We supply cleaning machines to metro and rail station operators. They want a driverless floor sweeper that works among passengers and returns to its own charger.

1. It sweeps dust, sand, paper tickets and cigarette ends from hard floors, in a path at least 350 mm wide, and covers at least 1,200 m² an hour.
2. It holds at least 15 litres of dirt. One person empties it, with no more than 12 kg in the hands. Someone will fill it with wet sand, so structure and stopping must cope with 30 kg of contents.
3. It runs 3 hours on a charge at usual cleaning power.
4. It is at most 750 mm long, 630 mm wide and 1,150 mm high, and at most 120 kg empty.
5. It climbs and descends ramps of 1 in 8, keeps its drive on uneven paving, and stops short of stairs and platform edges.
6. Detection of people meets performance level d of EN ISO 13849-1. An emergency stop is within a standing adult's reach.
7. It uses our existing dock: two sprung fingers on the centreline, 386 and 421 mm above the floor, 30 A. They may land 45 mm to either side, and reach 50 mm behind the machine's foremost point. It can also be charged by a plug.
8. It works from 0 to 40 °C, on wet floors and in rain blown through entrances. It is not hosed down.
9. Station staff empty it, clean its filter and change its brush without tools. One person can push a dead machine aside.
10. We need 300 a year. We are a sheet-metal and machining shop. We have no large injection or casting tools, and two fitters build each machine with hand tools.

## Design

**What the station asks of the machine**

I allow 105 kg empty and 30 kg in the bin, 135 kg in all. A 1 in 8 ramp is 7.1 degrees. Its pull is 135 x 9.81 x 0.124 = 164 N, and rolling adds about 26 N. A jolt counts as three times the standing wheel load. Coordinates run forward (x) and left (y) from under the drive axle, and up (z) from the floor.

**Standing and driving**

1. *Two drive wheels behind, two castors in front on a rocker.* Four rigid wheels would let a drive wheel hang over a hollow. A single castor cures that but leaves a triangle: with the mass centre estimated 90 mm ahead of the axle and 364 mm up, it tips sideways at about 20 degrees. The rocker gives 3 degrees each way, 6.5 mm at each castor, then meets its stop. The wide base then counts, and tipping needs about 27 degrees, the rocker's 3 included.

2. *Hub motors.* Two geared motors about 150 mm long need 300 mm end to end. Only 270 mm lies between the frame's cheeks, and the brush lift runs there. On the ramp each wheel needs 190 N x 0.1 m / 2 = 9.5 N m. The motors give 10 N m steadily and 25 N m at peak. A 32 N m brake on each axle holds without power.

3. *Fixed axles of C45 steel, clamped on flats.* About 500 N stands on a wheel when the machine climbs a ramp full. In a jolt, 1,500 N x 62 mm / 658 mm³ = 141 MPa at the clamp. Two screws free a wheel downward. Its lead leaves through the axle and unplugs under the chassis plate.

**From floor to bin**

4. *A roller brush with suction.* A sweeper's usual low hopper would have to fit between the swinging castors, where about 114 mm is free. A box 114 x 150 x 150 mm holds 2.6 litres. So the roller throws dirt forward into a full-width throat, and air carries it up a 50 mm hose to a high bin.

5. *Roller 96 x 400 mm.* The front flap's clamp stands at x 231, and the castors sweep back to about x 240. A 120 mm roller needs a hood 24 mm longer, which would hit the castors or, moved back, the tyres. A 0.4 N m motor drives it through a 16 to 60 tooth belt: 800 rpm and 1.45 N m. Turning, the bristles press with about 40 N, which takes 40 N x 0.5 x 0.048 m = 1 N m.

6. *A head that floats on four links.* The actuator's bolt runs in a slotted lever, so the lowered head follows the floor. A balance spring of 0.55 N/mm, stretched 92 mm, carries 50 N of the head's 82 N and leaves 32 N on the bristles at rest. Lifting needs under 100 N of the actuator's 500 N.

7. *The bin sits behind the front shell and lifts out under a lid.* It holds about 20 litres up to the riser's mouth. Load cells stop sweeping at 10 kg, bin included. The filter hangs in the lid over the bin, so shaken dust falls back. The blower's working air never meets its motor.

**Keeping people and edges safe**

8. *A laser scanner in a waist slot* sees about 245 degrees, as far as the corners of the waist wall behind it, and slows or stops the drive before contact. Two ultrasonic sensors watch the rear. The bumper is a second line: 14 mm of soft edge and 7 mm of travel, on springs that together push 15 to 17 N.

9. *Three pairs of distance sensors watch for edges.* Only the drive wheels brake, at 1.6 m/s² on wet paving less the slope's pull. At 0.5 m/s on the level, reckoned half a degree steep, the stop takes 0.25 / (2 x 1.51) m + 25 mm = 108 mm. The near pair looks 200 mm ahead of the castors. A tilt sensor lowers the speed on falls, to 0.3 m/s at most on the steepest.

**Power and wiring**

10. *Two packs of 25.6 V, 30 Ah* hold 1,536 Wh. Three hours at 400 W take 1,200 Wh. They lie ahead of the axle and keep the castors down.

11. *Drivers, boards and safety controller stand upright inside the rear shell*, in a roofed box that all leads enter from below. The harness runs behind the waist wall. Lid and head have slack loops. No lead ends on the rear shell, so it comes off freely.

12. *The dock strips* are 146 mm long with lowered ends, which leaves 57 mm of flat each side of centre. Dock and plug each feed through their own ideal diode, so bare strips are never live from the packs.

**How 300 a year are made**

- Frame: laser-cut and folded S235, tube and turned bosses, welded as one and powder coated.
- Head and links: stainless 304, laser-cut, folded and TIG welded, because they meet wet grit.
- Skins: 3 mm ABS, vacuum-formed and routed. Injection tools of this size are ruled out, and folded steel cannot take the domed top. Sides need draft, and openings are trimmed afterwards.
- Bin: rotationally moulded HDPE, routed to height.
- Axles, hub covers and bearing housings: turned. Axle legs and caps: milled from flat bar.
- Flaps and seals: cut from sheet.
- Bought: hub motor sets, brakes, castors, actuator, blower, filter, batteries, scanner, drivers and safety controller.

**Order of building and service**

1. Weld and coat the frame; fit the nose sensors, scanner and floor-mounted units.
2. Hang the lift shaft, actuator and axle legs.
3. Slide on the base cover; add bumper and rocker.
4. Build the head on the bench, pin it to its links and hook its spring.
5. Clamp in the finished hubs.
6. Fit blower, ducts, batteries and electronics; lay the harness.
7. Drop in the bin; fit lid, top cover and shells.
8. Set brush pressure, aim the edge sensors, prove every stop.

In service the bin lifts out by two bars. The filter comes off after two thumb screws, and so do the roller's door and roller, to the right.

**Check against the brief**

The changes named in 2, 6, 9 and 10 are not yet in the model that follows. All of them hold up its release.

1. Path 400 mm: met. 0.4 m x 1 m/s gives 1,440 m²/h, of which overlap, turns and waits may take 17 %: not shown until a station route is worked out. Pick-up of each kind of litter: to be tested. There is no side brush, so about 85 mm along a wall stays unswept.
2. About 20 litres, and 10 kg in the hands when sweeping has filled it: met. Heavy sand reaches that weight before the bin is full. The bin must rise about 465 mm to clear the front shell and the lid's catches, which brings the hands to about 1.38 m. At that height 10 kg strains a shoulder, and a bin shovelled full of wet sand can hold 30 kg, far over the 12 kg allowed, and could fall on someone: missed there. The 10 kg limit must come down; how far, and whether 15 litres of everyday dirt stay under it, is to be worked out. A latch set a little above that limit must hold any heavier bin until it is scooped lighter; its kind and place are to be worked out too. Sand then means more trips. Structure and stopping with 30 kg: to be tested.
3. 3 hours at 400 W would use 78 % of the charge. But 400 W is an estimate, with the 340 W blower throttled: the power that picks up the litter is to be measured, and above 512 W the packs must grow. At full suction I expect 2.5 hours.
4. 680 x 569 x 1,037 mm: met. The pieces add up to about 103 kg, under 120 kg: to be weighed.
5. Ramp: 9.5 of 10 N m with 30 kg in the bin and the brush lifted, on an estimated drag. The 25 N m peak gets it up; the motors' heat on the longest ramp is to be worked out. Uneven paving: the rocker's 3 degrees let a drive wheel follow a hollow of 456 mm x 0.052 = 24 mm; whether any are deeper is to be asked of the buyer. Edge stops: to be tested. Descents are slow.
6. Ahead and beside the nose the scanner is rated PL d; the whole stop chain is still to be validated. Astern, at up to 0.3 m/s, only the two ultrasonic sensors watch for people, and they have no such rating: missed there. Beside the tail, which swings out in turns, nothing watches: missed too. One scanner at the back could not see along both sides, so two more, rated PL d, must stand at the rear corners and stop the drive; their places, with 70 mm of length and 61 mm of width to spare, have to be worked out. The stop button is about 1 m up: met. The bumper alone protects only at 0.1 m/s.
7. Dock heights met; 57 mm each side; strips 38.5 mm behind the bumper's front: met. Plug: met, by a 50 A socket. 30 A: within the diodes' 40 A; the strips' heating is to be measured.
8. To be tested. The battery bay is sheltered, not sealed. How hot the power board gets in its closed box on a 40 °C day is to be measured.
9. No tools for bin, filter or brush: met. A key hands the brakes to a 25 Wh standby battery, 42 minutes at 36 W, or about 35 after losses. They open only while a button on the top cover's rear slope, 1 m up, is held: with the key alone, a freed machine could run away down a ramp. With that battery flat, staff plug a 50 Wh pack into the socket beside the button. The pack is to come with the machine, but is not in the parts list yet; it must be regulated to 24 V, for on much more the magnet brakes can grip again. Pushing a dead machine aside takes 26 N + 32 N x 0.5 for the lowered brush = 42 N on the level: met while either is charged.
10. No large injection or casting tool: met; the one injection moulding, the belt guard, is under 100 mm across. Building by two fitters, and 300 a year: to be tested by timing the first machines. At 12 kN a screw the axle caps see 12,000 N x 20.4 mm / 1,204 mm³ = 203 MPa, so these screws need a torque wrench. Its scatter of about a quarter can bring 254 MPa, and 6061-T6 may yield at 240: a lower preload or a thicker cap has to be settled before release.

design.py (build123d, millimetres) builds the pieces and their assembly, and ends with product, the parts list, where each made piece names the folder of its shop programs. Its other words: bodies: what moves as one, the first standing still; joins: how the copies of a body hold; joints: a tree, each at 0 in the pose drawn; stops: copies that meet at the end of a range; loops: pins that close a linkage; couples: gears, screws, belts and cables; rolls: how it runs on the floor; springs: their two ends; cables: drawn only; order: each copy with the way it comes from, and how far; show: about six seconds of the product at work; along: threaded on before the wire is fixed; slings: cloth or cord fast to two bodies; bends: pressed aside as the other moves; carries: the load of its use; yearly: how many are made in a year; spec: the ratings, loads, sizes and flows of such a product; drives: what moves each axis; tools: tool points with their payload. Part 1 of 6:

FILE: design.py
"""Upright driverless floor sweeper: two hub wheels, two castors on a rocker, a lifting roller head and a suction bin."""

import functools
import math

from build123d import *

# x forward, y left, z up; the origin lies on the floor under the drive axle. SIDES: right, left.
SIDES = (-1, 1)
BASE = (Align.CENTER, Align.CENTER, Align.MIN)
CUT = Mode.SUBTRACT
CLEAR = {3: 3.4, 4: 4.5, 5: 5.5, 6: 6.6, 8: 9}  # clearance holes
PITCH = {3: 0.5, 4: 0.7, 5: 0.8, 6: 1, 8: 1.25, 12: 1.75}


# ---------------------------------------------------------------- drawing aids
def course(points, r=0, closed=False):
    """Lines and arcs through corners (u, v) or (u, v, radius); r rounds those that give none."""
    corners, ends, count = [Vector(p[0], p[1]) for p in points], [], len(points)
    for k, corner in enumerate(corners):
        radius = (points[k][2] if len(points[k]) > 2 else r) * (closed or 0 < k < count - 1)
        if not radius:
            ends.append([corner])
            continue
        back, on = (corners[k - 1] - corner).normalized(), (corners[(k + 1) % count] - corner).normalized()
        half = math.radians(back.get_angle(on)) / 2
        run = radius / math.tan(half)
        ends.append([corner + back * run, corner + (back + on).normalized() * (radius / math.sin(half) - radius), corner + on * run])
    edges = []
    for k, here in enumerate(ends):
        if len(here) == 3:
            edges.append(Edge.make_three_point_arc(*here))
        if (closed or k < count - 1) and (ends[(k + 1) % count][0] - here[-1]).length > 1e-6:
            edges.append(Edge.make_line(here[-1], ends[(k + 1) % count][0]))
    return edges


def outline(points, r=0):
    """The face inside a closed course."""
    face = Face(Wire(course(points, r, closed=True)))
    return face if face.normal_at().Z > 0 else -face


def slot(u, v, length, width, angle=0):
    return Pos(u, v) * Rot(0, 0, angle) * panel(-length / 2, length / 2, -width / 2, width / 2, width / 2)


def disc(u, v, d):
    return Pos(u, v) * Face(Wire.make_circle(d / 2))


def both(half):
    """Corners of an outline that is symmetric about v = 0, from those of one half."""
    return [*half, *((p[0], -p[1], *p[2:]) for p in reversed(half))]


def panel(u0, u1, v0, v1, r=0):
    return outline([(u0, v0), (u1, v0), (u1, v1), (u0, v1)], r)


def centred(length, width, r=0, u=0, v=0):
    return panel(u - length / 2, u + length / 2, v - width / 2, v + width / 2, r)


def flatted(d, flats):
    """A round with two flats, across v."""
    u, v = math.sqrt(d * d - flats * flats) / 2, flats / 2
    return Face(Wire([Edge.make_three_point_arc((u, -v), (d / 2, 0), (u, v)), Edge.make_line((u, v), (-u, v)), Edge.make_three_point_arc((-u, v), (-d / 2, 0), (-u, -v)), Edge.make_line((-u, -v), (u, -v))]))


def wrapped(r0, r1, centres):
    """The outline round two circles on the u axis, the first at the origin."""
    c = (r0 - r1) / centres
    s = math.sqrt(1 - c * c)
    a, b, d, e = (r0 * c, -r0 * s), (centres + r1 * c, -r1 * s), (centres + r1 * c, r1 * s), (r0 * c, r0 * s)
    return Face(Wire([Edge.make_line(a, b), Edge.make_three_point_arc(b, (centres + r1, 0), d), Edge.make_line(d, e), Edge.make_three_point_arc(e, (-r0, 0), a)]))


def hexagon(flats):
    return outline(ring(flats / math.sqrt(3), 6))


def square(pitch, v=0, u=0):
    return [(u + a * pitch / 2, v + b * pitch / 2) for a in SIDES for b in SIDES]


def pair(*points):
    """Each point (u, v) on the right and on the left."""
    return [(u, s * v) for u, v in points for s in SIDES]


def ring(radius, count, start=0):
    return [(radius * math.cos(a), radius * math.sin(a)) for a in (math.radians(start + 360 * k / count) for k in range(count))]


def level(z):
    """Sketch plane (x, y) at a height, facing up."""
    return Plane.XY.offset(z)


def flank(y):
    """Sketch plane (x, z) at y, facing right."""
    return Plane.XZ.offset(-y)


def across(x):
    """Sketch plane (y, z) at x, facing forward."""
    return Plane.YZ.offset(x)


def at(point, up=(0, 0, 1), x=None):
    """The place of a piece whose z axis points along up."""
    return Location(Plane(origin=point, x_dir=x or ((0, 1, 0) if abs(up[0]) > 0.5 else (1, 0, 0)), z_dir=up))


def upright(y, t):
    """The place of a flat piece drawn as (x, z), t thick, whose inner face stands at y."""
    return Pos(0, y + t * (y > 0), 0) * Rot(90, 0, 0)


def bore(points, d, plane=Plane.XY, depth=None):
    """Holes at points of a plane: through, or to a depth behind it."""
    with Locations(*(plane.location * Pos(u, v, -(depth or 0) / 2) for u, v in points)):
        Cylinder(d / 2, depth or 2000, mode=CUT)


def sink(points, size, plane=Plane.XY):
    """Countersinks for screws of a size."""
    with Locations(*(plane.location * Pos(u, v) for u, v in points)):
        Cone(CLEAR[size] / 2, 1.12 * size, 1.12 * size - CLEAR[size] / 2, align=(Align.CENTER, Align.CENTER, Align.MAX), mode=CUT)


def rod(d, z0, z1, mode=Mode.ADD):
    with Locations((0, 0, z0)):
        Cylinder(d / 2, z1 - z0, align=BASE, mode=mode)


def spin(profile, mode=Mode.ADD):
    """Revolves corners (radius, z) about z."""
    revolve(Plane.XZ * outline(profile), Axis.Z, mode=mode)


def moved_in(points, inset):
    """The corners of a clockwise outline with every edge moved inward."""
    corners, out = [Vector(p[0], p[1]) for p in points], []
    for k, (corner, p) in enumerate(zip(corners, points)):
        a, b = (Vector(d.Y, -d.X).normalized() for d in (corner - corners[k - 1], corners[(k + 1) % len(corners)] - corner))
        shifted = corner + (a + b) * (inset / (1 + a.dot(b)))
        out.append((shifted.X, shifted.Y, *(r and r - inset for r in p[2:3])))
    return out


def beside(path, offset):
    """A line of points moved to its left."""
    points = [Vector(p[0], p[1]) for p in path]
    normals = [Vector(a.Y - b.Y, b.X - a.X).normalized() for a, b in zip(points, points[1:])]
    pairs = zip([normals[0], *normals], [*normals, normals[-1]])
    return [tuple(p + (a + b) * (offset / (1 + a.dot(b))))[:2] for p, (a, b) in zip(points, pairs)]


def folded(path, t, r):
    """The section of a sheet t thick that lies left of path, with bends of inside radius r."""
    turns = [(b[0] - a[0]) * (c[1] - b[1]) - (b[1] - a[1]) * (c[0] - b[0]) for a, b, c in zip(path, path[1:], path[2:])]
    near = [0, *(r + t * (turn > 0) for turn in turns), 0]
    far = [0, *(r + t * (turn < 0) for turn in turns), 0]
    return outline([(*p, q) for p, q in zip(path, near)] + [(*p, q) for p, q in zip(beside(path, t), far)][::-1])


def plan(half, inset=0.0, crown=0.0):
    """A body's plan from the corners (x, y, radius) of its left half, rear first; crown bows out the edge before the last corner."""
    corners = moved_in(both(half), inset)
    bowed = (len(half) - 2, len(half)) if crown else ()
    edges = []
    for k, p in enumerate(corners):
        a, b = Vector(p[:2]), Vector(corners[(k + 1) % len(corners)][:2])
        edges.append(Edge.make_three_point_arc(a, (a + b) / 2 + Vector(a.Y - b.Y, b.X - a.X).normalized() * crown, b) if k in bowed else Edge.make_line(a, b))
    face = Face(Wire(edges))
    for x, y, r in corners:
        if r:
            face = face.fillet_2d(r, [face.vertices().sort_by_distance((x, y, 0))[0]])
    return face if face.normal_at().Z > 0 else -face


def lofted(rows, ruled=True):
    """A solid through rows (z, plan)."""
    return Solid.make_loft([face.outer_wire().moved(Pos(0, 0, z)) for z, face in rows], ruled)


def swept(half, profile, wall):
    """A plan carried through a profile of (inset, z); with wall, the room inside."""
    return lofted([(z, plan(half, inset)) for inset, z in beside(profile, -wall)])


def leaning(rows, wall, ruled):
    """A solid through rows (z, lean of the surface, crown, half plan); with wall, the room inside."""
    def step(lean):
        """Inward and downward; under 45 degrees the wall is mitred at the row."""
        a = math.radians(lean)
        return (wall, wall * math.tan(a)) if lean < 45 else (wall * math.cos(a), wall * math.sin(a))

    return lofted([(z - step(lean)[1], plan(half, step(lean)[0], crown)) for z, lean, crown, half in rows], ruled)


# ---------------------------------------------------------------- standard parts
CAP_HEAD = {4: (7, 3), 5: (8.5, 4), 6: (10, 5), 8: (13, 6)}  # ISO 4762: across, key
BUTTON_HEAD = {3: (5.7, 2), 4: (7.6, 2.5), 5: (9.5, 3), 6: (10.5, 4), 8: (14, 5)}  # ISO 7380: across, key
HEXAGON = {3: (5.5, 2, 2.4), 4: (7, 2.8, 3.2), 6: (10, 4, 5.2), 8: (13, 5.3, 6.8)}  # flats, bolt head, nut
CLINCH = {4: (7.9, 5.4, 2), 5: (8.7, 6.4, 2), 6: (11, 8.7, 4)}  # body, shank, height
E_CLIP = {8: (16, 1), 9: (18.5, 1.1)}  # by groove: outside, thickness
RACE = {20: (27, 42, 12), 12: (17.1, 28, 8)}  # by bore: inner ring, outside, width
PRESS, BOND_GAP = 0.02, 0.02  # a bearing's interference in its N7 seat, which has a shoulder too; play on a shaft for retaining compound
INSERT_HOLE, INSERT_L = 5, 8
BUSH = {8: (10, 5.5, 15, 1), 10: (12, 7, 18, 1), 12: (14, 12, 20, 1), 20: (23, 11.5, 30, 1.5)}  # by bore: outside, length, flange and its thickness
WASHER = {4: (9, 4.3, 0.8), 6: (12, 6.4, 1.6)}  # ISO 7089: outside, hole, thickness
WIDE_WASHER = (12, 4.3, 1)  # ISO 7093 M4
GROMMET_LIP = 1.8


def shank(size, length):
    return [(size / 2, 0), (size / 2, 0.12 * size - length), (0.38 * size, -length), (0, -length)]


@functools.cache
def make_cap_screw(size, length):
    head, key = CAP_HEAD[size]
    with BuildPart() as screw:
        spin([(0, size), (0.45 * head, size), (head / 2, 0.9 * size), (head / 2, 0), *shank(size, length)])
        extrude(level(size) * hexagon(key), -0.55 * size, mode=CUT)
    return screw.part


@functools.cache
def make_button_screw(size, length):
    (head, key), high = BUTTON_HEAD[size], 0.55 * size
    with BuildPart() as screw:
        spin([(0, high), (0.22 * head, high), (0.4 * head, 0.6 * high), (head / 2, 0.15 * high), (head / 2, 0), *shank(size, length)])
        extrude(level(high) * hexagon(key), -0.65 * high, mode=CUT)
    return screw.part


@functools.cache
def make_sunk_screw(size, length):
    with BuildPart() as screw:
        spin([(0, 0), (1.12 * size, 0), (size / 2, -0.62 * size), *shank(size, length)[1:]])
        extrude(hexagon(BUTTON_HEAD[size][1]), -0.4 * size, mode=CUT)
    return screw.part


@functools.cache
def make_bolt(size, length):
    with BuildPart() as bolt:
        spin([(0, 0), *shank(size, length)])
        extrude(hexagon(HEXAGON[size][0]), HEXAGON[size][1])
    return bolt.part


@functools.cache
def make_set_screw(size, length):
    with BuildPart() as screw:
        spin([(0, 0), *shank(size, length)])
        extrude(hexagon(size / 2), -length / 2, mode=CUT)
    return screw.part


SHOULDER_SCREW_D = 10  # shoulder diameter, h8
SHOULDER_SCREW_L = 20  # shoulder length, +0.25 / 0
SHOULDER_SCREW_M = 8  # thread, major diameter
SHOULDER_SCREW_B = 13  # thread length below the shoulder, neck included
SHOULDER_SCREW_NECK = 6.25  # neck diameter between thread and shoulder
SHOULDER_SCREW_NECKW = 2.8  # neck length, without thread
SHOULDER_SCREW_RELIEF = 2  # grinding relief under the head, where the shoulder doesn't guide
SHOULDER_SCREW_HEAD = 16  # head diameter
SHOULDER_SCREW_K = 7  # head height
SHOULDER_SCREW_HEX = 5  # hexagon socket, across flats
SHOULDER_SCREW_SOCKET = 4.2  # socket depth


def make_shoulder_screw():
    down = (Align.CENTER, Align.CENTER, Align.MAX)
    with BuildPart() as screw:
        with Locations((0, 0, SHOULDER_SCREW_L + SHOULDER_SCREW_K)):
            Cylinder(SHOULDER_SCREW_HEAD / 2, SHOULDER_SCREW_K, align=down)
        chamfer(screw.edges().group_by(Axis.Z)[-1], 0.04 * SHOULDER_SCREW_HEAD)
        with BuildSketch(Plane.XY.offset(SHOULDER_SCREW_L + SHOULDER_SCREW_K)):
            RegularPolygon(SHOULDER_SCREW_HEX / 2, 6, major_radius=False)
        extrude(amount=-SHOULDER_SCREW_SOCKET, mode=Mode.SUBTRACT)
        with Locations((0, 0, SHOULDER_SCREW_L)):
            Cylinder(0.47 * SHOULDER_SCREW_D, SHOULDER_SCREW_RELIEF, align=down)
        with Locations((0, 0, SHOULDER_SCREW_L - SHOULDER_SCREW_RELIEF)):
            Cylinder(SHOULDER_SCREW_D / 2, SHOULDER_SCREW_L - SHOULDER_SCREW_RELIEF, align=down)  # the ground shoulder
        chamfer(screw.edges().group_by(Axis.Z)[0], 0.03 * SHOULDER_SCREW_D)
        Cylinder(SHOULDER_SCREW_NECK / 2, SHOULDER_SCREW_NECKW, align=down)
        with Locations((0, 0, -SHOULDER_SCREW_NECKW)):
            Cylinder(SHOULDER_SCREW_M / 2, SHOULDER_SCREW_B - SHOULDER_SCREW_NECKW, align=down)  # the thread, at its major diameter
        chamfer(screw.edges().group_by(Axis.Z)[0], 0.6 * PITCH[SHOULDER_SCREW_M])
    return screw.part


@functools.cache
def make_nut(size, insert=0):
    flats, _, high = HEXAGON[size]
    with BuildPart() as nut:
        extrude(hexagon(flats), high)
        rod(0.9 * flats, 0, high + insert)
        bore([(0, 0)], size)
    return nut.part


@functools.cache
def make_sleeve(d, bore_d, length, flange=0, flange_t=0):
    """A bush, clinch nut, rivet nut or insert: its flange stands on z = 0, its body below."""
    with BuildPart() as sleeve:
        rod(d, -length, 0)
        if flange:
            rod(flange, 0, flange_t)
        bore([(0, 0)], bore_d)
    return sleeve.part


def make_clinch_nut(size):
    body, hole, high = CLINCH[size]
    return make_sleeve(hole, size, 0.9, body, high)


def make_bush(d):
    outside, length, flange, t = BUSH[d]
    return make_sleeve(outside, d + 0.05, length - t, flange, t)


def make_washer(outside, hole, t):
    with BuildPart() as washer:
        rod(outside, 0, t)
        bore([(0, 0)], hole)
    return washer.part


def make_grommet(hole, t):
    """In a plate t thick that lies under z = 0."""
    r, lip = hole / 2, GROMMET_LIP
    with BuildPart() as grommet:
        spin([(r - 3, lip, 1), (r + lip, lip, 1), (r + lip, 0), (r, 0), (r, -t), (r + lip, -t), (r + lip, -t - lip, 1), (r - 3, -t - lip, 1)])
    return grommet.part


@functools.cache
def make_e_clip(groove):
    outside, t = E_CLIP[groove]
    with BuildPart() as clip:
        rod(outside, 0, t)
        bore([(0, 0)], groove)
        extrude(panel(0, outside, -0.43 * groove, 0.43 * groove), t, mode=CUT)
    return clip.part


@functools.cache
def make_race(shaft, outer):
    inner, outside, width = RACE[shaft]
    with BuildPart() as race:
        rod(outside if outer else inner, 0, width)
        bore([(0, 0)], inner + 0.6 if outer else shaft)
    return race.part


def make_thumb_screw(head, length, shoulder):
    """M5, with a raised knurled head and a shoulder."""
    with BuildPart() as screw:
        spin([(0, 14), (head / 2, 14), (head / 2, 8), (5, 7), (5, 0), *shank(5, length)])
        rod(shoulder[0], -shoulder[1], 0)
        bore(ring(head / 2 + 1, 10), 4)
    return screw.part


def make_flat_thumb_screw(length):
    """DIN 653 M5."""
    with BuildPart() as screw:
        spin([(0, 4), (9.6, 4), (10, 3.6), (10, 0), *shank(5, length)])
        bore(ring(10.5, 24), 1.6)
    return screw.part


@functools.cache
def make_unit(length, width, height, ribs=0, ways=3):
    """A boxed electrical unit with two ears for M4 and a row of keyed sockets along each side."""
    pitch = length / (ways + 1)
    with BuildPart() as unit:
        extrude(centred(length, width, 3), height)
        extrude(centred(length + 2 * EAR, min(width, 24), 3), EAR_T)
        bore(ears(length), CLEAR[4])
        if ribs:
            extrude([level(height) * centred(4, width, u=(k - (ribs - 1) / 2) * 9) for k in range(ribs)], -6, mode=CUT)
        extrude([flank(y) * centred(0.8 * pitch, 8, u=(k - (ways - 1) / 2) * pitch, v=SOCKET_UP) for k in range(ways) for y in (width / 2, SOCKET_DEPTH - width / 2)], SOCKET_DEPTH, mode=CUT)
    return unit.part


EAR, EAR_T, SOCKET_UP, SOCKET_DEPTH = 12, 4, 12, 5


def ears(length):
    return [(s * (length + EAR) / 2, 0) for s in SIDES]


# ---------------------------------------------------------------- skin: vacuum-formed ABS
WALL = 3
TRIM_R = 6  # corners that the router leaves
DRAFT = 1.2  # of the shells' sides along x
TAPER = math.tan(math.radians(DRAFT))

FRONT_REAR_X, FRONT_Y, FRONT_Z = -70, 258, (343, 940)
FRONT_FACE_Y, FRONT_CROWN = 157, 6
FRONT_ROWS = [(300, 193, 376), (590, 177, 373), (630, 171, 369), (985, 100, 315)]  # z, x where the facet starts, x of the front face
FRONT_TUCK = (357, 20)  # under this height the facets and the front turn in, by this angle
FRONT_EDGE = [(84, 960), (84, 910), (FRONT_REAR_X, 828), (FRONT_REAR_X, 730), (-4, 686), (-4, 584), (FRONT_REAR_X, 540), (FRONT_REAR_X, 446), (80, 346), (80, 320)]
FITTING_X, FITTING_Z, FITTING_HOLE = -35, (492, 778), 11  # the hole takes up the weldment's scatter
PAD_X, PAD_SLOPE = 386, 16
PAD = [(66, 572), (95, 361)]  # half width and height of its face, top and bottom
BROW_NOTCH = [(112, 960), (82, 897)]
SOCKET_Z, SOCKET_HOLE, SOCKET_PITCH = 498, 58, 72
CONTACT_Z, CONTACT_L, CONTACT_W, CONTACT_T, CONTACT_STUD_Y = (386, 421), 146, 22, 5, 46
NAME_PLATE, NAME_Z = (284, 118, 5), 768

REAR_X, REAR_FRONT_X, REAR_Y, REAR_R = -240, 70, 254, 45
REAR_Z, FLARE, FLARE_R = (88, 950), 7, 10
REAR_PROFILE = [(-FLARE - 3, 50), (-FLARE - 2, 130), (-1, 142), (-1, 168), (-FLARE, 180), (-FLARE, 256), (0, 279), (0, 990)]
REAR_TOP = [(REAR_FRONT_X, 950), (-190, 924)]
REAR_EDGE = [(REAR_FRONT_X, 917), (-78, 835), (-78, 725), (-12, 681), (-12, 588), (-78, 544), (-78, 441), (64, 343), (64, 276)]
REAR_ARCH = [(38, 262), (38, 245), (-40, 245), (-119, 198)]
REAR_POST_Y, REAR_SCREW_Z = 190, (400, 890)
VENTS, VENT = [(y, 330 + 16 * k) for y in (-95, 95) for k in range(7)], (100, 8)
EXHAUST_Z, EXHAUST_HOLE = 356, 58
SONAR, SONAR_D, SONAR_HOLE = (150, 225), 18, 22
ISOLATOR, ISOLATOR_HOLE = (128, 600), 60
RELEASE_Z, RELEASE_HOLE = 300, 34  # for the key that frees the brakes
TRIM = [(-80, 831), (-80, 724), (-14, 680), (-14, 589), (-80, 545), (-80, 440), (60, 343), (52, 330), (-123, 447), (-123, 548), (-37, 603), (-37, 675), (-113, 724), (-113, 813)]
PANE_T = 2
TRIM_T, SEAM_LAP, SEAM_Z = 2, 18, (283, 942)

DECK_Z, NOSE_X, BASE_Y, BASE_R, BASE_REAR_X = 272, 406, 266, 135, 49
BASE_PROFILE = [(-4, 60), (0, 253), (2, 259), (14, 270), (20, DECK_Z)]
BASE_EDGE_Z, CHIN_Z, CHIN_Y, CHIN_RETURN = 125, 95, (140, 168), 18
BASE_ARCH = [(30, 244), (118, 244), (206, 208)]
WAIST = [(86, 228), (235, 72)]  # corners of the waist wall's outside
SLOPE_ANGLE, SLOPE_LIP, SLOPE_Y, SLOPE_FLARE = 36, (NOSE_X, 216), 105, 0.6
NOSE_WINDOW, NOSE_WINDOW_UP = (160, 36), 31  # and how far up the slope its middle lies
BEZEL, BEZEL_HOLE, BEZEL_SCREWS = (158, 32, 14), (124, 24, 8), [(s * 70, 0) for s in SIDES]
SLOPE = Plane((SLOPE_LIP[0], 0, SLOPE_LIP[1]), (0, 1, 0), (math.sin(math.radians(SLOPE_ANGLE)), 0, math.cos(math.radians(SLOPE_ANGLE))))
PANE_PLACE = SLOPE.location * Pos(0, NOSE_WINDOW_UP - WALL / 2 * math.tan(math.radians(SLOPE_ANGLE)), -WALL - PANE_T)  # in line with the opening, which is routed from above

TOP_Z, CREASE_Z, SEAM_X, SEAM_GAP = 1032, 987, 76, 4
TOP_SLOPE = 19  # of its rear face
TOP_SKIRT = [(880, 2, 257, -243), (CREASE_Z - 2, 24, 254, -239)]  # z, lean, y at the seam, x of the rear
DOME = [(CREASE_Z + 1, 54, 251), (1001, 65, 226), (1013, 69, 197), (1022, 75, 168), (1029, 83, 132), (TOP_Z, 88, 95)]  # z, lean, y at the seam
TOP_EDGE = [(SEAM_X, 955), (-190, 929)]
STOP_AT, STOP_HOLE = (-196, -150), 22.3
SCREEN_X, SCREEN_HOLE = -35, (104, 168)

LID_TILT, LID_EDGE_Z, LID_REAR_Z, BROW_Z = 1.5, 945, 955, 903
LID_SKIRT = [(870, 0, 254, 122, 336, 158), (955, 0, 254, 122, 336, 158), (CREASE_Z - 2, 24, 254, 126, 341, 162)]  # z, lean, side y, side x, front x, front y
LID_DOME = [(125, 338, 160), (122, 318, 145), (120, 293, 126), (118, 264, 106), (116, 222, 80), (114, 175, 58)]  # side x, front x, front y at DOME's heights
LID_CROWN, SCALLOP = 16, 24  # the facets' bow, and the slant of the scallop under it
LID_TILTED = Pos(SEAM_X, 0, CREASE_Z) * Rot(0, LID_TILT, 0) * Pos(-SEAM_X, 0, -CREASE_Z)
BROW = [(72, BROW_Z), (100, LID_EDGE_Z)]
EYE_Z, EYE_D = 948, 44
FINGER_SLOT = (150, 270, 956, 971)


def front_side(x):
    return FRONT_Y - (x - FRONT_REAR_X) * TAPER


def rear_side(x):
    return REAR_Y - (REAR_FRONT_X - x) * TAPER


def front_plan(facet_x, face_x, inset):
    return plan([(-130, front_side(-130), 0), (facet_x, front_side(facet_x), 35), (face_x, FRONT_FACE_Y, 25)], inset, FRONT_CROWN)


def front_row(z):
    """A row of FRONT_ROWS at any height."""
    (z0, a0, b0), (z1, a1, b1) = next(rows for rows in zip(FRONT_ROWS, FRONT_ROWS[1:]) if z <= rows[1][0])
    share = (z - z0) / (z1 - z0)
    return z, a0 + (a1 - a0) * share, b0 + (b1 - b0) * share


@functools.cache
def front_body(wall):
    with BuildPart() as body:
        (z, angle), low = FRONT_TUCK, FRONT_Z[0] - 16
        (_, facet_x, face_x), tuck = front_row(z), (z - low) * math.tan(math.radians(angle))
        rows = [(low, facet_x - 2 * tuck, face_x - tuck), front_row(z), *FRONT_ROWS[1:]]
        add(lofted([(z, front_plan(facet_x, face_x, wall)) for z, facet_x, face_x in rows]))
        face = [(-PAD[0][0], PAD[0][1]), PAD[0], PAD[1], (-PAD[1][0], PAD[1][1])]
        loft([across(PAD_X - wall - back) * outline(moved_in(face, 0.4 * wall - back), 8 + back) for back in (PAD_SLOPE + 4, 0)], ruled=True)  # raised pad
    return body.part


def front_edge_cut():
    return outline([*FRONT_EDGE, (-150, FRONT_EDGE[-1][1]), (-150, FRONT_EDGE[0][1])], TRIM_R)


def brow_notch():
    return outline([*BROW_NOTCH, *((-y, z) for y, z in reversed(BROW_NOTCH))], TRIM_R)


CONTACT_STUDS = [(s * CONTACT_STUD_Y, z) for z in CONTACT_Z for s in SIDES]
SOCKET_SCREWS = square(SOCKET_PITCH, SOCKET_Z)


def make_front_shell():
    with BuildPart() as shell:
        add(front_body(0))
        extrude(level(FRONT_Z[0]) * panel(FRONT_REAR_X, 400, -300, 300), FRONT_Z[1] - FRONT_Z[0], mode=Mode.INTERSECT)
        add(front_body(WALL), mode=CUT)
        extrude(Plane.XZ * front_edge_cut(), 300, both=True, mode=CUT)
        extrude(across(280) * brow_notch(), 100, mode=CUT)
        bore([(FITTING_X, z) for z in FITTING_Z], FITTING_HOLE, Plane.XZ)
        bore([(0, SOCKET_Z)], SOCKET_HOLE, across(PAD_X + 1), 10)
        bore(SOCKET_SCREWS, CLEAR[4], across(PAD_X + 1), 10)
        bore(CONTACT_STUDS, CLEAR[6], across(PAD_X + 1), 10)
    return shell.part


@functools.cache
def rear_body(wall):
    with BuildPart() as body:
        add(swept([(REAR_X, rear_side(REAR_X), REAR_R), (130, rear_side(130), 0)], REAR_PROFILE, wall))
        for (inset, z), bulge in zip(beside(REAR_PROFILE, -wall)[1:], (1, -1, -1, 1, 1, -1)):
            rim = body.edges().filter_by(lambda edge: edge.center().X < 100 and max(abs(v.Z - z) for v in edge.vertices()) < 0.01)
            fillet(rim, FLARE_R - bulge * wall)
    return body.part


def rear_edge_cut():
    (x0, z0), (x1, z1) = REAR_TOP
    return outline([(x0, z0, 0), *REAR_EDGE, *REAR_ARCH, (REAR_ARCH[-1][0], 60), (120, 60), (120, 980), (-280, 980), (-280, z1), (x1, z1)], TRIM_R)


REAR_SCREWS = [(s * REAR_POST_Y, z) for z in REAR_SCREW_Z for s in SIDES]
SONARS = [(s * SONAR[0], SONAR[1]) for s in SIDES]
REAR_OPENINGS = [(ISOLATOR, ISOLATOR_HOLE), ((0, EXHAUST_Z), EXHAUST_HOLE), ((0, RELEASE_Z), RELEASE_HOLE), *((place, SONAR_HOLE) for place in SONARS)]


def make_rear_shell():
    with BuildPart() as shell:
        add(rear_body(0))
        extrude(level(REAR_Z[0]) * panel(-300, REAR_FRONT_X, -300, 300), REAR_Z[1] - REAR_Z[0], mode=Mode.INTERSECT)
        add(rear_body(WALL), mode=CUT)
        extrude(Plane.XZ * rear_edge_cut(), 300, both=True, mode=CUT)
        back = across(REAR_X + 10)
        extrude([back * slot(y, z, *VENT) for y, z in VENTS], -30, mode=CUT)
        extrude([back * disc(*place, d) for place, d in REAR_OPENINGS], -30, mode=CUT)
        bore(REAR_SCREWS, FITTING_HOLE, back, 30)
    return shell.part


SHELL_SEAL_H = 6


def make_shell_seal():
    """On the rear shell's top edge; the top cover squeezes it."""
    half, edge = [(REAR_X, rear_side(REAR_X), REAR_R), (130, rear_side(130), 0)], [*REAR_TOP, (REAR_X - 10, REAR_TOP[1][1])]
    band = [(*p, r) for p, r in zip(edge, (0, TRIM_R, 0))] + [(x, z + SHELL_SEAL_H) for x, z in reversed(edge)]
    with BuildPart() as seal:
        extrude(level(900) * plan(half, 0.3), 100)
        extrude(level(900) * plan(half, 5.3), 100, mode=CUT)
        extrude(Plane.XZ * outline(band), 300, both=True, mode=Mode.INTERSECT)
    return seal.part


def make_trim():
    with BuildPart() as trim:
        extrude(outline(TRIM, 3), TRIM_T)
    return trim.part


def make_seam_strip():
    """Backs the gap between the shells, and laps under the front one."""
    path = [(REAR_FRONT_X, SEAM_Z[1]), *REAR_EDGE[:-1], (REAR_EDGE[-1][0], SEAM_Z[0])]
    with BuildPart() as strip:
        extrude(outline(beside(path, SEAM_LAP) + beside(path, -SEAM_LAP)[::-1], 2), TRIM_T)
    return strip.part


def on_rear_side(side, off):
    """The place of a flat piece, drawn as (x, z), whose nearer face lies off outside the rear shell's side."""
    return Pos(0, side * (rear_side(0) + off), 0) * Rot(0, 0, side * DRAFT) * Rot(90, 0, 0) * Pos(0, 0, -TRIM_T * (side > 0))


def make_name_plate():
    with BuildPart() as plate:
        with BuildSketch():
            RectangleRounded(*NAME_PLATE[:2], 8)
        extrude(amount=NAME_PLATE[2])
    return plate.part


@functools.cache
def base_body(wall):
    with BuildPart() as body:
        add(swept([(-20, BASE_Y, 0), (NOSE_X, BASE_Y, BASE_R)], BASE_PROFILE, wall))
        half = SLOPE_Y + wall * (math.hypot(1, SLOPE_FLARE) - SLOPE_FLARE)
        scoop = outline([(-half, -wall), (half, -wall), (half + 70 * SLOPE_FLARE, 70 - wall), (-half - 70 * SLOPE_FLARE, 70 - wall)], 5 + wall)
        extrude(Plane(SLOPE.origin, (0, 1, 0), -SLOPE.y_dir) * scoop, 130, both=True, mode=CUT)  # sloping recess in the nose
    return body.part


def waist_cut():
    (x0, y0), (x1, y1) = WAIST
    return outline(both([(BASE_REAR_X - 32, BASE_Y + 18, 0), (x0 - 10, y0 + 16), (x1 + 2, y1 + 1)]), TRIM_R)


def base_arch_cut():
    return outline([*BASE_ARCH, (BASE_ARCH[-1][0], BASE_EDGE_Z), (NOSE_X + 30, BASE_EDGE_Z), (NOSE_X + 30, 60), (BASE_ARCH[0][0], 60)], TRIM_R)


def chin_cut():
    """What the router takes from the front, left of the chin."""
    return outline([(CHIN_Y[0] - (CHIN_Y[1] - CHIN_Y[0]) / 2, CHIN_Z - (BASE_EDGE_Z - CHIN_Z) / 2, 0), (CHIN_Y[1], BASE_EDGE_Z, TRIM_R), (300, BASE_EDGE_Z, 0), (300, CHIN_Z - (BASE_EDGE_Z - CHIN_Z) / 2, 0)])


def nose_window_plan():
    """The window's opening as seen from above."""
    x, half = SLOPE.from_local_coords((0, NOSE_WINDOW_UP)).X, NOSE_WINDOW[1] / 2 * math.cos(math.radians(SLOPE_ANGLE))
    return panel(x - half, x + half, -NOSE_WINDOW[0] / 2, NOSE_WINDOW[0] / 2, 12)


BUMPER_Z, BUMPER_PIN_Y, BUMPER_PIN_HOLE = 160, 90, 18
EDGE_LEAD_Y = -118  # where the safety edge's lead goes in


def make_base_cover():
    with BuildPart() as cover:
        add(base_body(0))
        extrude(level(CHIN_Z) * panel(BASE_REAR_X, 450, -300, 300), 200, mode=Mode.INTERSECT)
        add(base_body(WALL), mode=CUT)
        extrude(level(DECK_Z - 35) * waist_cut(), 50, mode=CUT)
        extrude([flank(y) * base_arch_cut() for y in (300, -200)], 100, dir=(0, -1, 0), mode=CUT)
        extrude([across(300) * chin_cut(), across(300) * chin_cut().mirror(Plane.YZ)], 150, dir=(1, 0, 0), mode=CUT)
        extrude(level(200) * nose_window_plan(), 100, mode=CUT)
        bore([(y, BUMPER_Z) for y in (-BUMPER_PIN_Y, BUMPER_PIN_Y, EDGE_LEAD_Y)], BUMPER_PIN_HOLE, across(NOSE_X + 10), 30)
    return cover.part


def make_nose_window():
    with BuildPart() as window:
        with BuildSketch():
            RectangleRounded(NOSE_WINDOW[0] + 16, NOSE_WINDOW[1] + 12, 10)
        extrude(amount=PANE_T)
        bore(BEZEL_SCREWS, CLEAR[3])
    return window.part


def make_window_bezel():
    """Lies on the pane, flush in the cover's opening."""
    with BuildPart() as bezel:
        extrude(centred(*BEZEL), WALL)
        extrude(centred(*BEZEL_HOLE), WALL, mode=CUT)
        bore(BEZEL_SCREWS, CLEAR[3])
    return bezel.part


def make_chin_flange():
    # the chin's returned edge would not leave the forming tool, and is bonded in
    foot, top = (CHIN_Y[0], CHIN_Z), (CHIN_Y[1] - 2.8, BASE_EDGE_Z - 3)
    with BuildPart() as flange:
        extrude(across(NOSE_X - CHIN_RETURN) * folded([(-top[0], top[1]), (-foot[0], foot[1]), foot, top], WALL, 1), 2 * CHIN_RETURN, dir=(1, 0, 0))
        add(base_body(WALL), mode=Mode.INTERSECT)
    return flange.part


def top_rear_x(z):
    """The top cover's sloping rear face."""
    return TOP_SKIRT[-1][3] + 3 + (z - DOME[0][0]) / math.tan(math.radians(TOP_SLOPE))


@functools.cache
def top_body(wall):
    def half(y, x, r):
        return [(x, y - (SEAM_X - x) * TAPER, r), (130, y + (130 - SEAM_X) * TAPER, 0)]

    dome = [(z, lean, 0, half(y, top_rear_x(z), REAR_R - 5 * k)) for k, (z, lean, y) in enumerate(DOME)]
    with BuildPart() as body:
        add(leaning([(z, lean, 0, half(y, x, REAR_R + 2)) for z, lean, y, x in TOP_SKIRT] + dome[:1], wall, True))
        add(leaning(dome, wall, False))
    return body.part


def top_edge_cut():
    (x0, z0), (x1, z1) = TOP_EDGE
    return outline([(x1 - 20, z1 - 2), (x0 + 20, z0 + 2), (x0 + 20, 900), (x1 - 20, 900)])


STOP_PLACE = at((STOP_AT[0], STOP_AT[1], DOME[0][0] + (STOP_AT[0] - top_rear_x(DOME[0][0])) * math.tan(math.radians(TOP_SLOPE))), (-math.sin(math.radians(TOP_SLOPE)), 0, math.cos(math.radians(TOP_SLOPE))), (0, -1, 0))
RESET_PLACE = Pos(0, -2 * STOP_AT[1], 0) * STOP_PLACE
BRAKE_BUTTON_PLACE = Pos(0, -STOP_AT[1], 0) * STOP_PLACE  # on the centreline, at pushing height
BRAKE_SOCKET_PLACE = Pos(0, -1.5 * STOP_AT[1], 0) * STOP_PLACE


def screen_cut():
    return panel(SCREEN_X - SCREEN_HOLE[0] / 2, SCREEN_X + SCREEN_HOLE[0] / 2, -SCREEN_HOLE[1] / 2, SCREEN_HOLE[1] / 2, TRIM_R)


def make_top_cover():
    with BuildPart() as cover:
        add(top_body(0))
        extrude(level(TOP_EDGE[1][1]) * panel(-300, SEAM_X, -300, 300), 120, mode=Mode.INTERSECT)
        add(top_body(WALL), mode=CUT)
        extrude(Plane.XZ * top_edge_cut(), 300, both=True, mode=CUT)
        extrude(level(1000) * screen_cut(), 50, mode=CUT)
        for place in (STOP_PLACE, RESET_PLACE, BRAKE_BUTTON_PLACE, BRAKE_SOCKET_PLACE):
            bore([(0, 0)], STOP_HOLE, Plane(place).offset(10), 20)
    return cover.part


ROOF_SEAL_LAP, ROOF_SEAL_BULB = 9.5, 5.5


def make_roof_seal():
    """Under the top cover's front edge; its bulb fills the foot of the seam, where the lid squeezes it, and leads rain off to the sides."""
    def slab(x0, x1):
        return Solid.extrude(level(LID_REAR_Z + 2) * panel(x0, x1, -300, 300), (0, 0, 100))

    with BuildPart() as seal:
        add([top_body(WALL) & slab(SEAM_X - ROOF_SEAL_LAP, SEAM_X), top_body(WALL / 2) & slab(SEAM_X, SEAM_X + ROOF_SEAL_BULB)])
        add(top_body(2 * WALL), mode=CUT)
    return seal.part


def scallop_plane():
    """The slanted face under the lid's left facet; it faces out and down."""
    _, _, y0, x0, x1, y1 = LID_SKIRT[0]
    along = Vector(x1 - x0, y1 - y0).normalized()
    out = Vector(-along.Y, along.X)
    tilt = math.radians(SCALLOP)
    return Plane(Vector((x0 + x1) / 2, (y0 + y1) / 2, LID_EDGE_Z) + out, along, out * math.cos(tilt) - Vector(0, 0, math.sin(tilt)))


@functools.cache
def lid_body(wall):
    def half(y, side_x, front_x, front_y):
        return [(20, y + (SEAM_X - 20) * TAPER, 0), (side_x, y - (side_x - SEAM_X) * TAPER, 30), (front_x, front_y, 22)]

    dome = [(z, lean, LID_CROWN - 2 * k, half(y, *rest)) for k, ((z, lean, y), rest) in enumerate(zip(DOME, LID_DOME))]
    with BuildPart() as body:
        add(leaning([(z, lean, LID_CROWN, half(*rest)) for z, lean, *rest in LID_SKIRT] + dome[:1], wall, True).moved(LID_TILTED))
        add(leaning(dome, wall, False).moved(LID_TILTED))
        scallop = Solid.extrude(scallop_plane().offset(-wall) * panel(-200, 200, -120, 120), scallop_plane().z_dir * 80)
        add([scallop, scallop.mirror(Plane.XZ)], mode=CUT)
    return body.part


def lid_edge_cut():
    x = SEAM_X + SEAM_GAP
    return outline([(x - 15, LID_REAR_Z), (x + 22, LID_REAR_Z), (x + 38, LID_EDGE_Z), (360, LID_EDGE_Z), (360, 880), (x - 15, 880)], TRIM_R)


def brow_cut():
    """What the router takes from the front, left of the brow."""
    (y0, z0), (y1, z1) = BROW
    return outline([(y0 - (y1 - y0) / 2, z0 - (z1 - z0) / 2, 0), (y1, z1, TRIM_R), (300, z1, 0), (300, z0 - (z1 - z0) / 2, 0)])


def finger_slot():
    x0, x1, z0, z1 = FINGER_SLOT
    return slot((x0 + x1) / 2, (z0 + z1) / 2, x1 - x0, z1 - z0)


def make_lid():
    with BuildPart() as lid:
        add(lid_body(0))
        extrude(level(BROW_Z) * panel(SEAM_X + SEAM_GAP, 400, -300, 300), 150, mode=Mode.INTERSECT)
        add(lid_body(WALL), mode=CUT)
        extrude([flank(y) * lid_edge_cut() for y in (300, -120)], 180, dir=(0, -1, 0), mode=CUT)
        extrude([across(300) * brow_cut(), across(300) * brow_cut().mirror(Plane.YZ)], 100, dir=(1, 0, 0), mode=CUT)
        extrude(Plane.XZ * finger_slot(), 300, both=True, mode=CUT)
        bore([(0, EYE_Z)], EYE_D, across(360), 40)
    return lid.part


# ---------------------------------------------------------------- frame: one steel weldment
CHASSIS_Z, CHASSIS_T, CHASSIS_TOP = 246, 4, 250
PLATE_T, SHEET_T = 3, 2  # decks; trays and boxes
BELLY_Z, SHELF_Z, TOP_DECK_Z = 324, 470, 905
POST, POST_WALL, POST_R, VENT_D, BOSS_L = 25, 1.5, 3, 4, 19
POST_L, PROP_L = TOP_DECK_Z - CHASSIS_TOP, SHELF_Z - BELLY_Z - CHASSIS_T
REAR_POST_X, FRONT_POST_Y = REAR_X + WALL + BOSS_L + POST / 2, 222.5
PROPS = pair((120, 192))
CHEEK_Y, CHEEK_T, CHEEK_SLOT, CHEEK_FRONT_X, WEB_X = 135, 6, 16, 45, -130
AXLE_Z, ROLLER_X, ROLLER_Z = 100, 157, 48
LEG_SCREWS = [(s * 22, z) for z in (165, 220) for s in SIDES]
TIP_ROLLER = (-150, 48)  # clears the floor at the foot of an 8 degree ramp
BRACKET_SCREW_X, BRACKET_SCREW_Y = (52, 108), 220
BRACKET_SCREWS = pair(*((x, BRACKET_SCREW_Y) for x in BRACKET_SCREW_X))
COVER_BOSSES = pair((150, 218), (300, 160))
PACKS, STRAP_SCREW_Y, TRAY_Y = pair((189, 106)), 145, 156  # the batteries lie well ahead of the axle, and keep the castors down
STRAP_SCREWS = [(x + s * STRAP_SCREW_Y, y) for x, y in PACKS for s in SIDES]
BUMPER_SWITCHES, REAR_DROPS = pair((247, BUMPER_PIN_Y)), pair((-185, 222))
WHEEL_PLUGS, HEAD_PLUGS, PLUG_D = pair((-105, 108)), pair((100, 75)), 25  # the head's: lift on the right, brush on the left
WAIST_NOTCH, WAIST_NOTCH_Y = (30, 18), 48
NOSE_WINDOWS = [(269, 122), (269, 222), (176, 222), (150, 188), (213, 122)], [(281, 56), (323, 56), (323, 140), (281, 140)]  # in the chassis plate, outside the waist wall
LIDAR_X, LIDAR_BODY, LIDAR_HEAD = 282, (80, 50), (58, 45)  # across and high: the body stands on the belly plate, and the head hangs through it
LIDAR_SCREWS = square(66)
TAIL_X, SPEAKER_X, SPEAKER_HOLE = -224, -100, 44
FLOOR_UNITS = {  # size, and place on the chassis plate; each lies across the robot
    "Computer": ((116, 104, 48, 11, 5), (-10, -66)),
    "Modem": ((80, 60, 26, 0, 3), (-10, 76)),
    "Sensor junction": ((140, 40, 22, 0, 6), (-170, -68)),
    "Tilt sensor": ((50, 40, 22, 0, 1), (-72, 62)),
    "Standby battery": ((90, 56, 40, 0, 3), (-170, 78)),
}
FLOOR_SCREWS = [(x, y + u) for size, (x, y) in FLOOR_UNITS.values() for u, _ in ears(size[0])]
BLOWER_AT, HORN_OFF, MOUNT_R, COOLING_HOLE = (-62, 135), 45, 62, 70  # its outlet horn lies HORN_OFF behind its axis, and points to the right
MOUNT_RING, EXHAUST_X = ring(MOUNT_R, 3, 60), BLOWER_AT[0] - HORN_OFF
MOUNTS = [(BLOWER_AT[0] + u, BLOWER_AT[1] + v) for u, v in MOUNT_RING]
CONVERTER, CONVERTER_AT = (74, 60, 32, 7, 2), (-62, -128)  # on the shelf, across the robot
CONVERTER_SCREWS = [(CONVERTER_AT[0], CONVERTER_AT[1] + u) for u, _ in ears(CONVERTER[0])]
LOAD_CELL, LOAD_CELLS = (70, 60, 10), pair((180, 105))
LOAD_CELL_SCREWS = [(x + u, y) for x, y in LOAD_CELLS for u, _ in ears(LOAD_CELL[0])]
LEVEL_SENSOR, LEVEL_SENSOR_L = (-50, 600), 40  # y and z in the bulkhead, through which it looks at the bin's back
HOSE_X, HOSE_D, HOSE_WAY, BALANCE_X = 199, 50, 68, 143
STANDPIPE, STANDPIPE_FLANGE = (122, 175), 66
BULKHEAD_X, BULKHEAD_Y = 78, 90
CATCHES, LID_SWITCH, CABLE_WAY = pair((268, 160)), (205, -189), (18, -172)
RAIL_X, RAIL_PITCH = -115, 70
BOX_SCREW_Z, BOX_COVER_SCREW_Z, RIVET_NUT_HOLE = (480, 850), (520, 810), 7


def rail_place(side):
    """On the top deck, under the inner face of the top cover's skirt."""
    (z0, _, y0, _), (z1, _, y1, _) = TOP_SKIRT
    y = y0 + (y1 - y0) * (TOP_DECK_Z + PLATE_T - z0) / (z1 - z0) - (SEAM_X - RAIL_X) * TAPER - WALL
    return Pos(RAIL_X, side * y, TOP_DECK_Z + PLATE_T) * Rot(0, 0, side * DRAFT + 180 * (side < 0))


RAIL_NUTS = [(s * RAIL_PITCH / 2, -30) for s in SIDES]
RAIL_SCREWS = [tuple((rail_place(s) * Pos(u, v)).position)[:2] for s in SIDES for u, v in RAIL_NUTS]


def unit_screws(size, place):
    return [(place[0] + u, place[1] + v) for u, v in ears(size[0])]


def hose_way(x):
    """The hose's way through a plate, open rearward to x."""
    r = HOSE_WAY / 2
    return outline(both([(x, r, 8), (HOSE_X + r, r, r - 1)]))

def make_chassis_plate():
    with BuildPart() as plate:
        extrude(outline(both([(TAIL_X, 238, 35), (335, 238, 20)])), CHASSIS_T)
        windows = [hose_way(56)] + [centred(105, 62, 12, -118, s * 188) for s in SIDES] + [outline([(x, s * y) for x, y in window], 10) for window in NOSE_WINDOWS for s in SIDES]
        extrude(windows, CHASSIS_T, mode=CUT)
        bore([(SPEAKER_X, 0)], SPEAKER_HOLE)
        bore(WHEEL_PLUGS + HEAD_PLUGS, PLUG_D + 0.5)
        bore(COVER_BOSSES, CLEAR[4])
        bore(FLOOR_SCREWS, 4)
        bore(BRACKET_SCREWS, CLINCH[6][1])
        bore(BUMPER_SWITCHES + REAR_DROPS, 12)
    return plate.part


def make_tail_plate():
    """Carries the sonars and the release switch, so that no lead goes to the rear shell."""
    y, z = SONAR
    half = [(y + 20, z - 18), (y + 20, CHASSIS_TOP), (30, CHASSIS_TOP), (22, RELEASE_Z + 20)]
    with BuildPart() as plate:
        extrude(outline([*half, *((-y, z) for y, z in reversed(half))], 4), PLATE_T)
        bore(SONARS, SONAR_D + 0.5)
        bore([(0, RELEASE_Z)], STOP_HOLE)
    return plate.part


def make_cheek():
    with BuildPart() as cheek:
        extrude(outline([(CHEEK_FRONT_X, CHASSIS_Z, 0), (CHEEK_FRONT_X, 76), (-85, 76), (-140, 32), (-166, 32), (-166, CHASSIS_Z, 0)], 12), CHEEK_T)
        extrude(panel(-118, -52, 106, 220, 12), CHEEK_T, mode=CUT)
        extrude(slot(0, AXLE_Z - 20, 40 + CHEEK_SLOT, CHEEK_SLOT, 90), CHEEK_T, mode=CUT)  # the hub's lead drops out with the wheel
        bore(LEG_SCREWS, CLEAR[8])
        bore([TIP_ROLLER], 8)
    return cheek.part


def make_cross_web():
    """Its flange carries the lift actuator's thrust to the cheeks."""
    with BuildPart() as web:
        extrude(Plane.XZ * folded([(WEB_X, CHASSIS_Z), (WEB_X, 100), (WEB_X - 28, 100)], CHASSIS_T, CHASSIS_T), CHEEK_Y, both=True)
        extrude([across(WEB_X) * centred(80, 96, 12, s * 70, 176) for s in SIDES], CHASSIS_T, mode=CUT)
    return web.part


def make_post(length=POST_L, holes=()):
    with BuildPart() as post:
        extrude(centred(POST, POST, POST_R), length)
        extrude(centred(POST - 2 * POST_WALL, POST - 2 * POST_WALL, POST_R - POST_WALL), length, mode=CUT)
        bore([(0, length / 2)], VENT_D, across(POST / 2), 5)
        if holes:
            bore([(0, z - CHASSIS_TOP) for z in holes], RIVET_NUT_HOLE, across(-POST / 2 + 5), 5)
    return post.part


def make_rear_post():
    return make_post(holes=BOX_SCREW_Z + BOX_COVER_SCREW_Z)


def make_prop():
    return make_post(PROP_L)


SHELL_BOSS = [(4, 0), (7.5, 0), (8, 0.5), (8, BOSS_L - 0.5), (7.5, BOSS_L), (4, BOSS_L)]


def make_shell_boss():
    with BuildPart() as boss:
        spin(SHELL_BOSS)
    return boss.part


def fitting_place(side, z):
    """On the outside of the front shell."""
    return Pos(FITTING_X, side * front_side(FITTING_X), z) * Rot(0, 0, -side * DRAFT) * Rot(-90 * side, 0, 0)


FITTINGS = [fitting_place(s, z) for z in FITTING_Z for s in SIDES]
REAR_FIXINGS = [at((REAR_X, y, z), (-1, 0, 0)) for y, z in REAR_SCREWS]
CUP_WASHER = [(4.2, 0), (13.5, 0), (13.5, 2), (11, 5), (8, 5), (8, 2), (4.2, 2)]


def make_cup_washer():
    with BuildPart() as washer:
        spin(CUP_WASHER)
    return washer.part


WAIST_T, WAIST_RETURN, MASK_T = 2, 18, 2
SIDE_WEB_X = (FITTING_X + POST / 2, WAIST[0][0] - 3)


def make_waist_wall():
    """With the plates over and under it, a box that carries the nose."""
    with BuildPart() as wall:
        extrude(folded(both([(WAIST[0][0] - WAIST_RETURN, WAIST[0][1]), *WAIST])[::-1], WAIST_T, WAIST_T), BELLY_Z - CHASSIS_TOP)
        extrude([across(WAIST[1][0]) * centred(WAIST_NOTCH[0], 2 * WAIST_NOTCH[1], 5, s * WAIST_NOTCH_Y) for s in SIDES], -WAIST_T, mode=CUT)  # cable ways
    return wall.part


def make_side_web():
    """Laps the waist wall's end, and ties it to the front post."""
    with BuildPart() as web:
        extrude(panel(*SIDE_WEB_X, CHASSIS_TOP, BELLY_Z), WAIST_T)
    return web.part


def make_lidar_mask():
    with BuildPart() as mask:
        extrude(centred(2 * WAIST[1][1] - 4, BELLY_Z - DECK_Z - 2, 2), MASK_T)
    return mask.part


def front_plan_at(z, inset):
    return front_plan(*front_row(z)[1:], inset)


def make_belly_plate():
    with BuildPart() as plate:
        extrude(front_plan_at(BELLY_Z, 9), CHASSIS_T)
        extrude(panel(-200, WAIST[0][0], -300, 300), CHASSIS_T, mode=CUT)
        extrude([panel(x - TRAY_Y, x, y - 22, y + 22, 5) for x, y in PACKS], CHASSIS_T)  # tongues for the straps' rear screws
        extrude([outline([(106, s * 52), (106, s * 172), (204, s * 70), (204, s * 52)], 8) for s in SIDES], CHASSIS_T, mode=CUT)
        extrude(hose_way(BALANCE_X + 14), CHASSIS_T, mode=CUT)
        bore([(LIDAR_X, 0)], LIDAR_HEAD[0] + 2)
        bore([(LIDAR_X + u, v) for u, v in LIDAR_SCREWS], 4)
        bore(STRAP_SCREWS + [(BALANCE_X, 0)], 6)
    return plate.part


DIFFUSER_H, DIFFUSER_W, DIFFUSER_X = 12, 17, 92


def light_band(outer, inner, height):
    with BuildPart() as band:
        extrude(front_plan_at(BELLY_Z, outer), height)
        extrude(front_plan_at(BELLY_Z, inner), height, mode=CUT)
        extrude(panel(-200, DIFFUSER_X, -300, 300), height, mode=CUT)
    return band.part


def make_diffuser():
    return light_band(-1, DIFFUSER_W - 1, DIFFUSER_H)


def make_led_strip():
    return light_band(DIFFUSER_W - 0.95, DIFFUSER_W + 1, DIFFUSER_H - 2)


SHELF_Y = FRONT_POST_Y - POST / 2


def make_shelf():
    with BuildPart() as shelf:
        extrude(outline(both([(-140, 156), (-62, SHELF_Y), (135, SHELF_Y), (302, 135)]), 10), PLATE_T)
        extrude([panel(244, 282, -100, 100, 12), panel(-62, 60, -58, 58, 12), panel(100, 150, -58, 58, 12), *(centred(64, 110, 12, 30, s * 128) for s in SIDES), *(centred(50, 56, 12, 102, s * 136) for s in SIDES)], PLATE_T, mode=CUT)
        bore([(HOSE_X, 0)], HOSE_D + 0.3)
        bore([(EXHAUST_X, 0)], HOSE_D + 1)
        bore([BLOWER_AT], COOLING_HOLE)
        bore(MOUNTS, CLEAR[6])
        bore(CONVERTER_SCREWS + LOAD_CELL_SCREWS, 4)
    return shelf.part


SPIGOT_L, SPIGOT_WALL = 32, 1.5


def make_spigot(length=SPIGOT_L, wall=SPIGOT_WALL):
    with BuildPart() as spigot:
        rod(HOSE_D, 0, length)
        bore([(0, 0)], HOSE_D - 2 * wall)
    return spigot.part


SHELF_SPIGOT = (438, 43)  # lower end, length; it rises into the bin's seat, and keeps it from being sucked in


def make_shelf_spigot():
    return make_spigot(SHELF_SPIGOT[1])


def make_bulkhead():
    foot, rail = SHELF_Z + PLATE_T, 18
    with BuildPart() as bulkhead:
        extrude(panel(-BULKHEAD_Y, BULKHEAD_Y, foot, TOP_DECK_Z), PLATE_T)
        extrude([panel(rail - BULKHEAD_Y, BULKHEAD_Y - rail, z0 + rail, z1 - rail, 10) for z0, z1 in ((foot, LEVEL_SENSOR[1]), (LEVEL_SENSOR[1], TOP_DECK_Z))], PLATE_T, mode=CUT)
        bore([LEVEL_SENSOR], 12)
    return bulkhead.part


BIN_X, BIN_Z, BIN_WALL = 89, (486, 942), 4
BIN_RIM_T, BIN_MOULD_TOP = 6, 954  # moulded too tall, and routed to within 0.5 of its height under a welded rim
BIN_PLANS = ((212, 291, 127, 94), (222, 298, 134, 100))  # rear y, front x, front y, y where the back turns off: at the foot and at the top
BIN_R, BIN_EDGE, BIN_CORNER, DECK_PLAY = 32, 12, (100, 80), 4  # the rear left corner is cut off this way, for the standpipe
HANDLE_Y = 74
GUIDE_PLAY, BIN_GUIDE_W, BIN_GUIDE = 3, 36, [(0, 0), (0, 46), (-15, 72)]  # upright, then flared


def bin_plan(inset, row=1):
    rear_y, front_x, front_y, turn_y = BIN_PLANS[row]
    run = (rear_y - turn_y) / (BIN_CORNER[1] / BIN_CORNER[0] + (rear_y - front_y) / (front_x - BIN_X))
    corners = [(BIN_X, turn_y), (BIN_X + run, turn_y + run * BIN_CORNER[1] / BIN_CORNER[0]), (front_x, front_y), (front_x, -front_y), (BIN_X, -rear_y)]
    return outline(moved_in([(*p, BIN_R) for p in corners], inset))


def bin_guide_places():
    """Round the bin's foot, each with x toward the bin."""
    rear_y, front_x, front_y, _ = BIN_PLANS[0]
    slant = math.degrees(math.atan2(rear_y - front_y, front_x - BIN_X))
    places = [Pos(BIN_X, s * 48) for s in SIDES] + [Pos(front_x, 0) * Rot(0, 0, 180)] + [Pos(front_x, s * front_y) * Rot(0, 0, -s * (90 + slant)) * Pos(0, -s * 70) for s in SIDES]
    return [place * Pos(-GUIDE_PLAY, 0, SHELF_Z + PLATE_T) for place in places]


def make_bin_guide():
    with BuildPart() as guide:
        extrude(Plane.XZ * folded(BIN_GUIDE, SHEET_T, SHEET_T), BIN_GUIDE_W / 2, both=True)
    return guide.part


def make_top_deck():
    with BuildPart() as deck:
        extrude(outline(both([(-226, 240, 35), (112, 244, 30), (318, 150, 20)])), PLATE_T)
        extrude([bin_plan(-DECK_PLAY), outline(both([(-206, 150), (-176, 196), (-55, 196), (-18, 160)]), 15), centred(44, 40, 10, *CABLE_WAY)], PLATE_T, mode=CUT)
        extrude([centred(16, 2 * HANDLE_Y + 34, 2, x) for x in (BIN_X, BIN_PLANS[1][1])], PLATE_T, mode=CUT)  # ways for the ends of the bin's handles
        bore([STANDPIPE], HOSE_D + 0.3)
        bore(RAIL_SCREWS, CLEAR[4])
        bore(CATCHES, CLEAR[6])
        bore([LID_SWITCH], 12)
    return deck.part


STANDPIPE_L, STANDPIPE_TOP = 130, BIN_Z[1] - PLATE_T


def make_standpipe():
    return make_spigot(STANDPIPE_L)


def make_standpipe_flange():
    """Level with the bin's rim; the lid's seal closes on both."""
    return make_washer(STANDPIPE_FLANGE, HOSE_D - 2 * SPIGOT_WALL, PLATE_T)


DECK_RIB, DECK_RIB_H = [(FITTING_X + POST / 2, 232), (132, 232), (314, 149)], 50


def make_deck_rib():
    """Carries the top deck's narrow nose, and with it the lid's catches."""
    with BuildPart() as rib:
        extrude(folded(both(DECK_RIB)[::-1], SHEET_T, SHEET_T), DECK_RIB_H)
    return rib.part


# ---------------------------------------------------------------- hub wheels: z points outward from HUB_Y
HUB_Y, TYRE_D, RIM_D, RIM_BORE, RIM_Z = 193, 200, 168, 128, (8, 62)
TYRE_CROWN = 0.4
COVER_SCREWS, COVER_SCREW_DEPTH = ring(69, 6, 44), 13
DISC_SCREWS, DISC_SCREW_DEPTH = ring(42, 6), 8  # blind, so that the cover stays tight
AXLE_D, AXLE_FLATS, AXLE_END, AXLE_BORE = 20, 17, -51, 10
STATOR_SEAT, STATOR_FLATS, STATOR_STOP = 25, 22, 50
SEAT_FLATS = STATOR_FLATS - 0.2  # the round seat centres the stator; retaining compound fills the room over the milled flats
BEARING_Z = (10, 57)
BRAKE_Z, BRAKE_SCREW_Z = (-27, -3.2), -21  # the brake slides on the flats; its 0.2 gap is set with a feeler and locked by a set screw
FLATS_END = BRAKE_Z[1] + 1
CABLE_EXIT_Z, CABLE_EXIT_D, READER_ANGLE = 29.5, 8, 30
SPIGOT_R, O_GROOVE_R, O_GROOVE_W = 63.95, 62.4, 2.6
O_RING_Z = (10.5, 59.5)
INNER_FACE, OUTER_FACE = 2, 68
HUBS = [at((0, s * HUB_Y, AXLE_Z), (0, s, 0), (1, 0, 0)) for s in SIDES]

JOURNAL_R, OUTER_SHOULDER = (AXLE_D - BOND_GAP) / 2, BEARING_Z[1] - 0.2  # the outer bearing finds its own place before it is bonded
AXLE = [(AXLE_BORE / 2, AXLE_END), (9, AXLE_END), (JOURNAL_R, AXLE_END + 1), (JOURNAL_R, 22), (12, 22), (STATOR_SEAT / 2, 22.5), (STATOR_SEAT / 2, OUTER_SHOULDER), (JOURNAL_R, OUTER_SHOULDER), (JOURNAL_R, 68), (9.5, 68.5), (0, 68.5), (0, 36), (AXLE_BORE / 2, 33)]
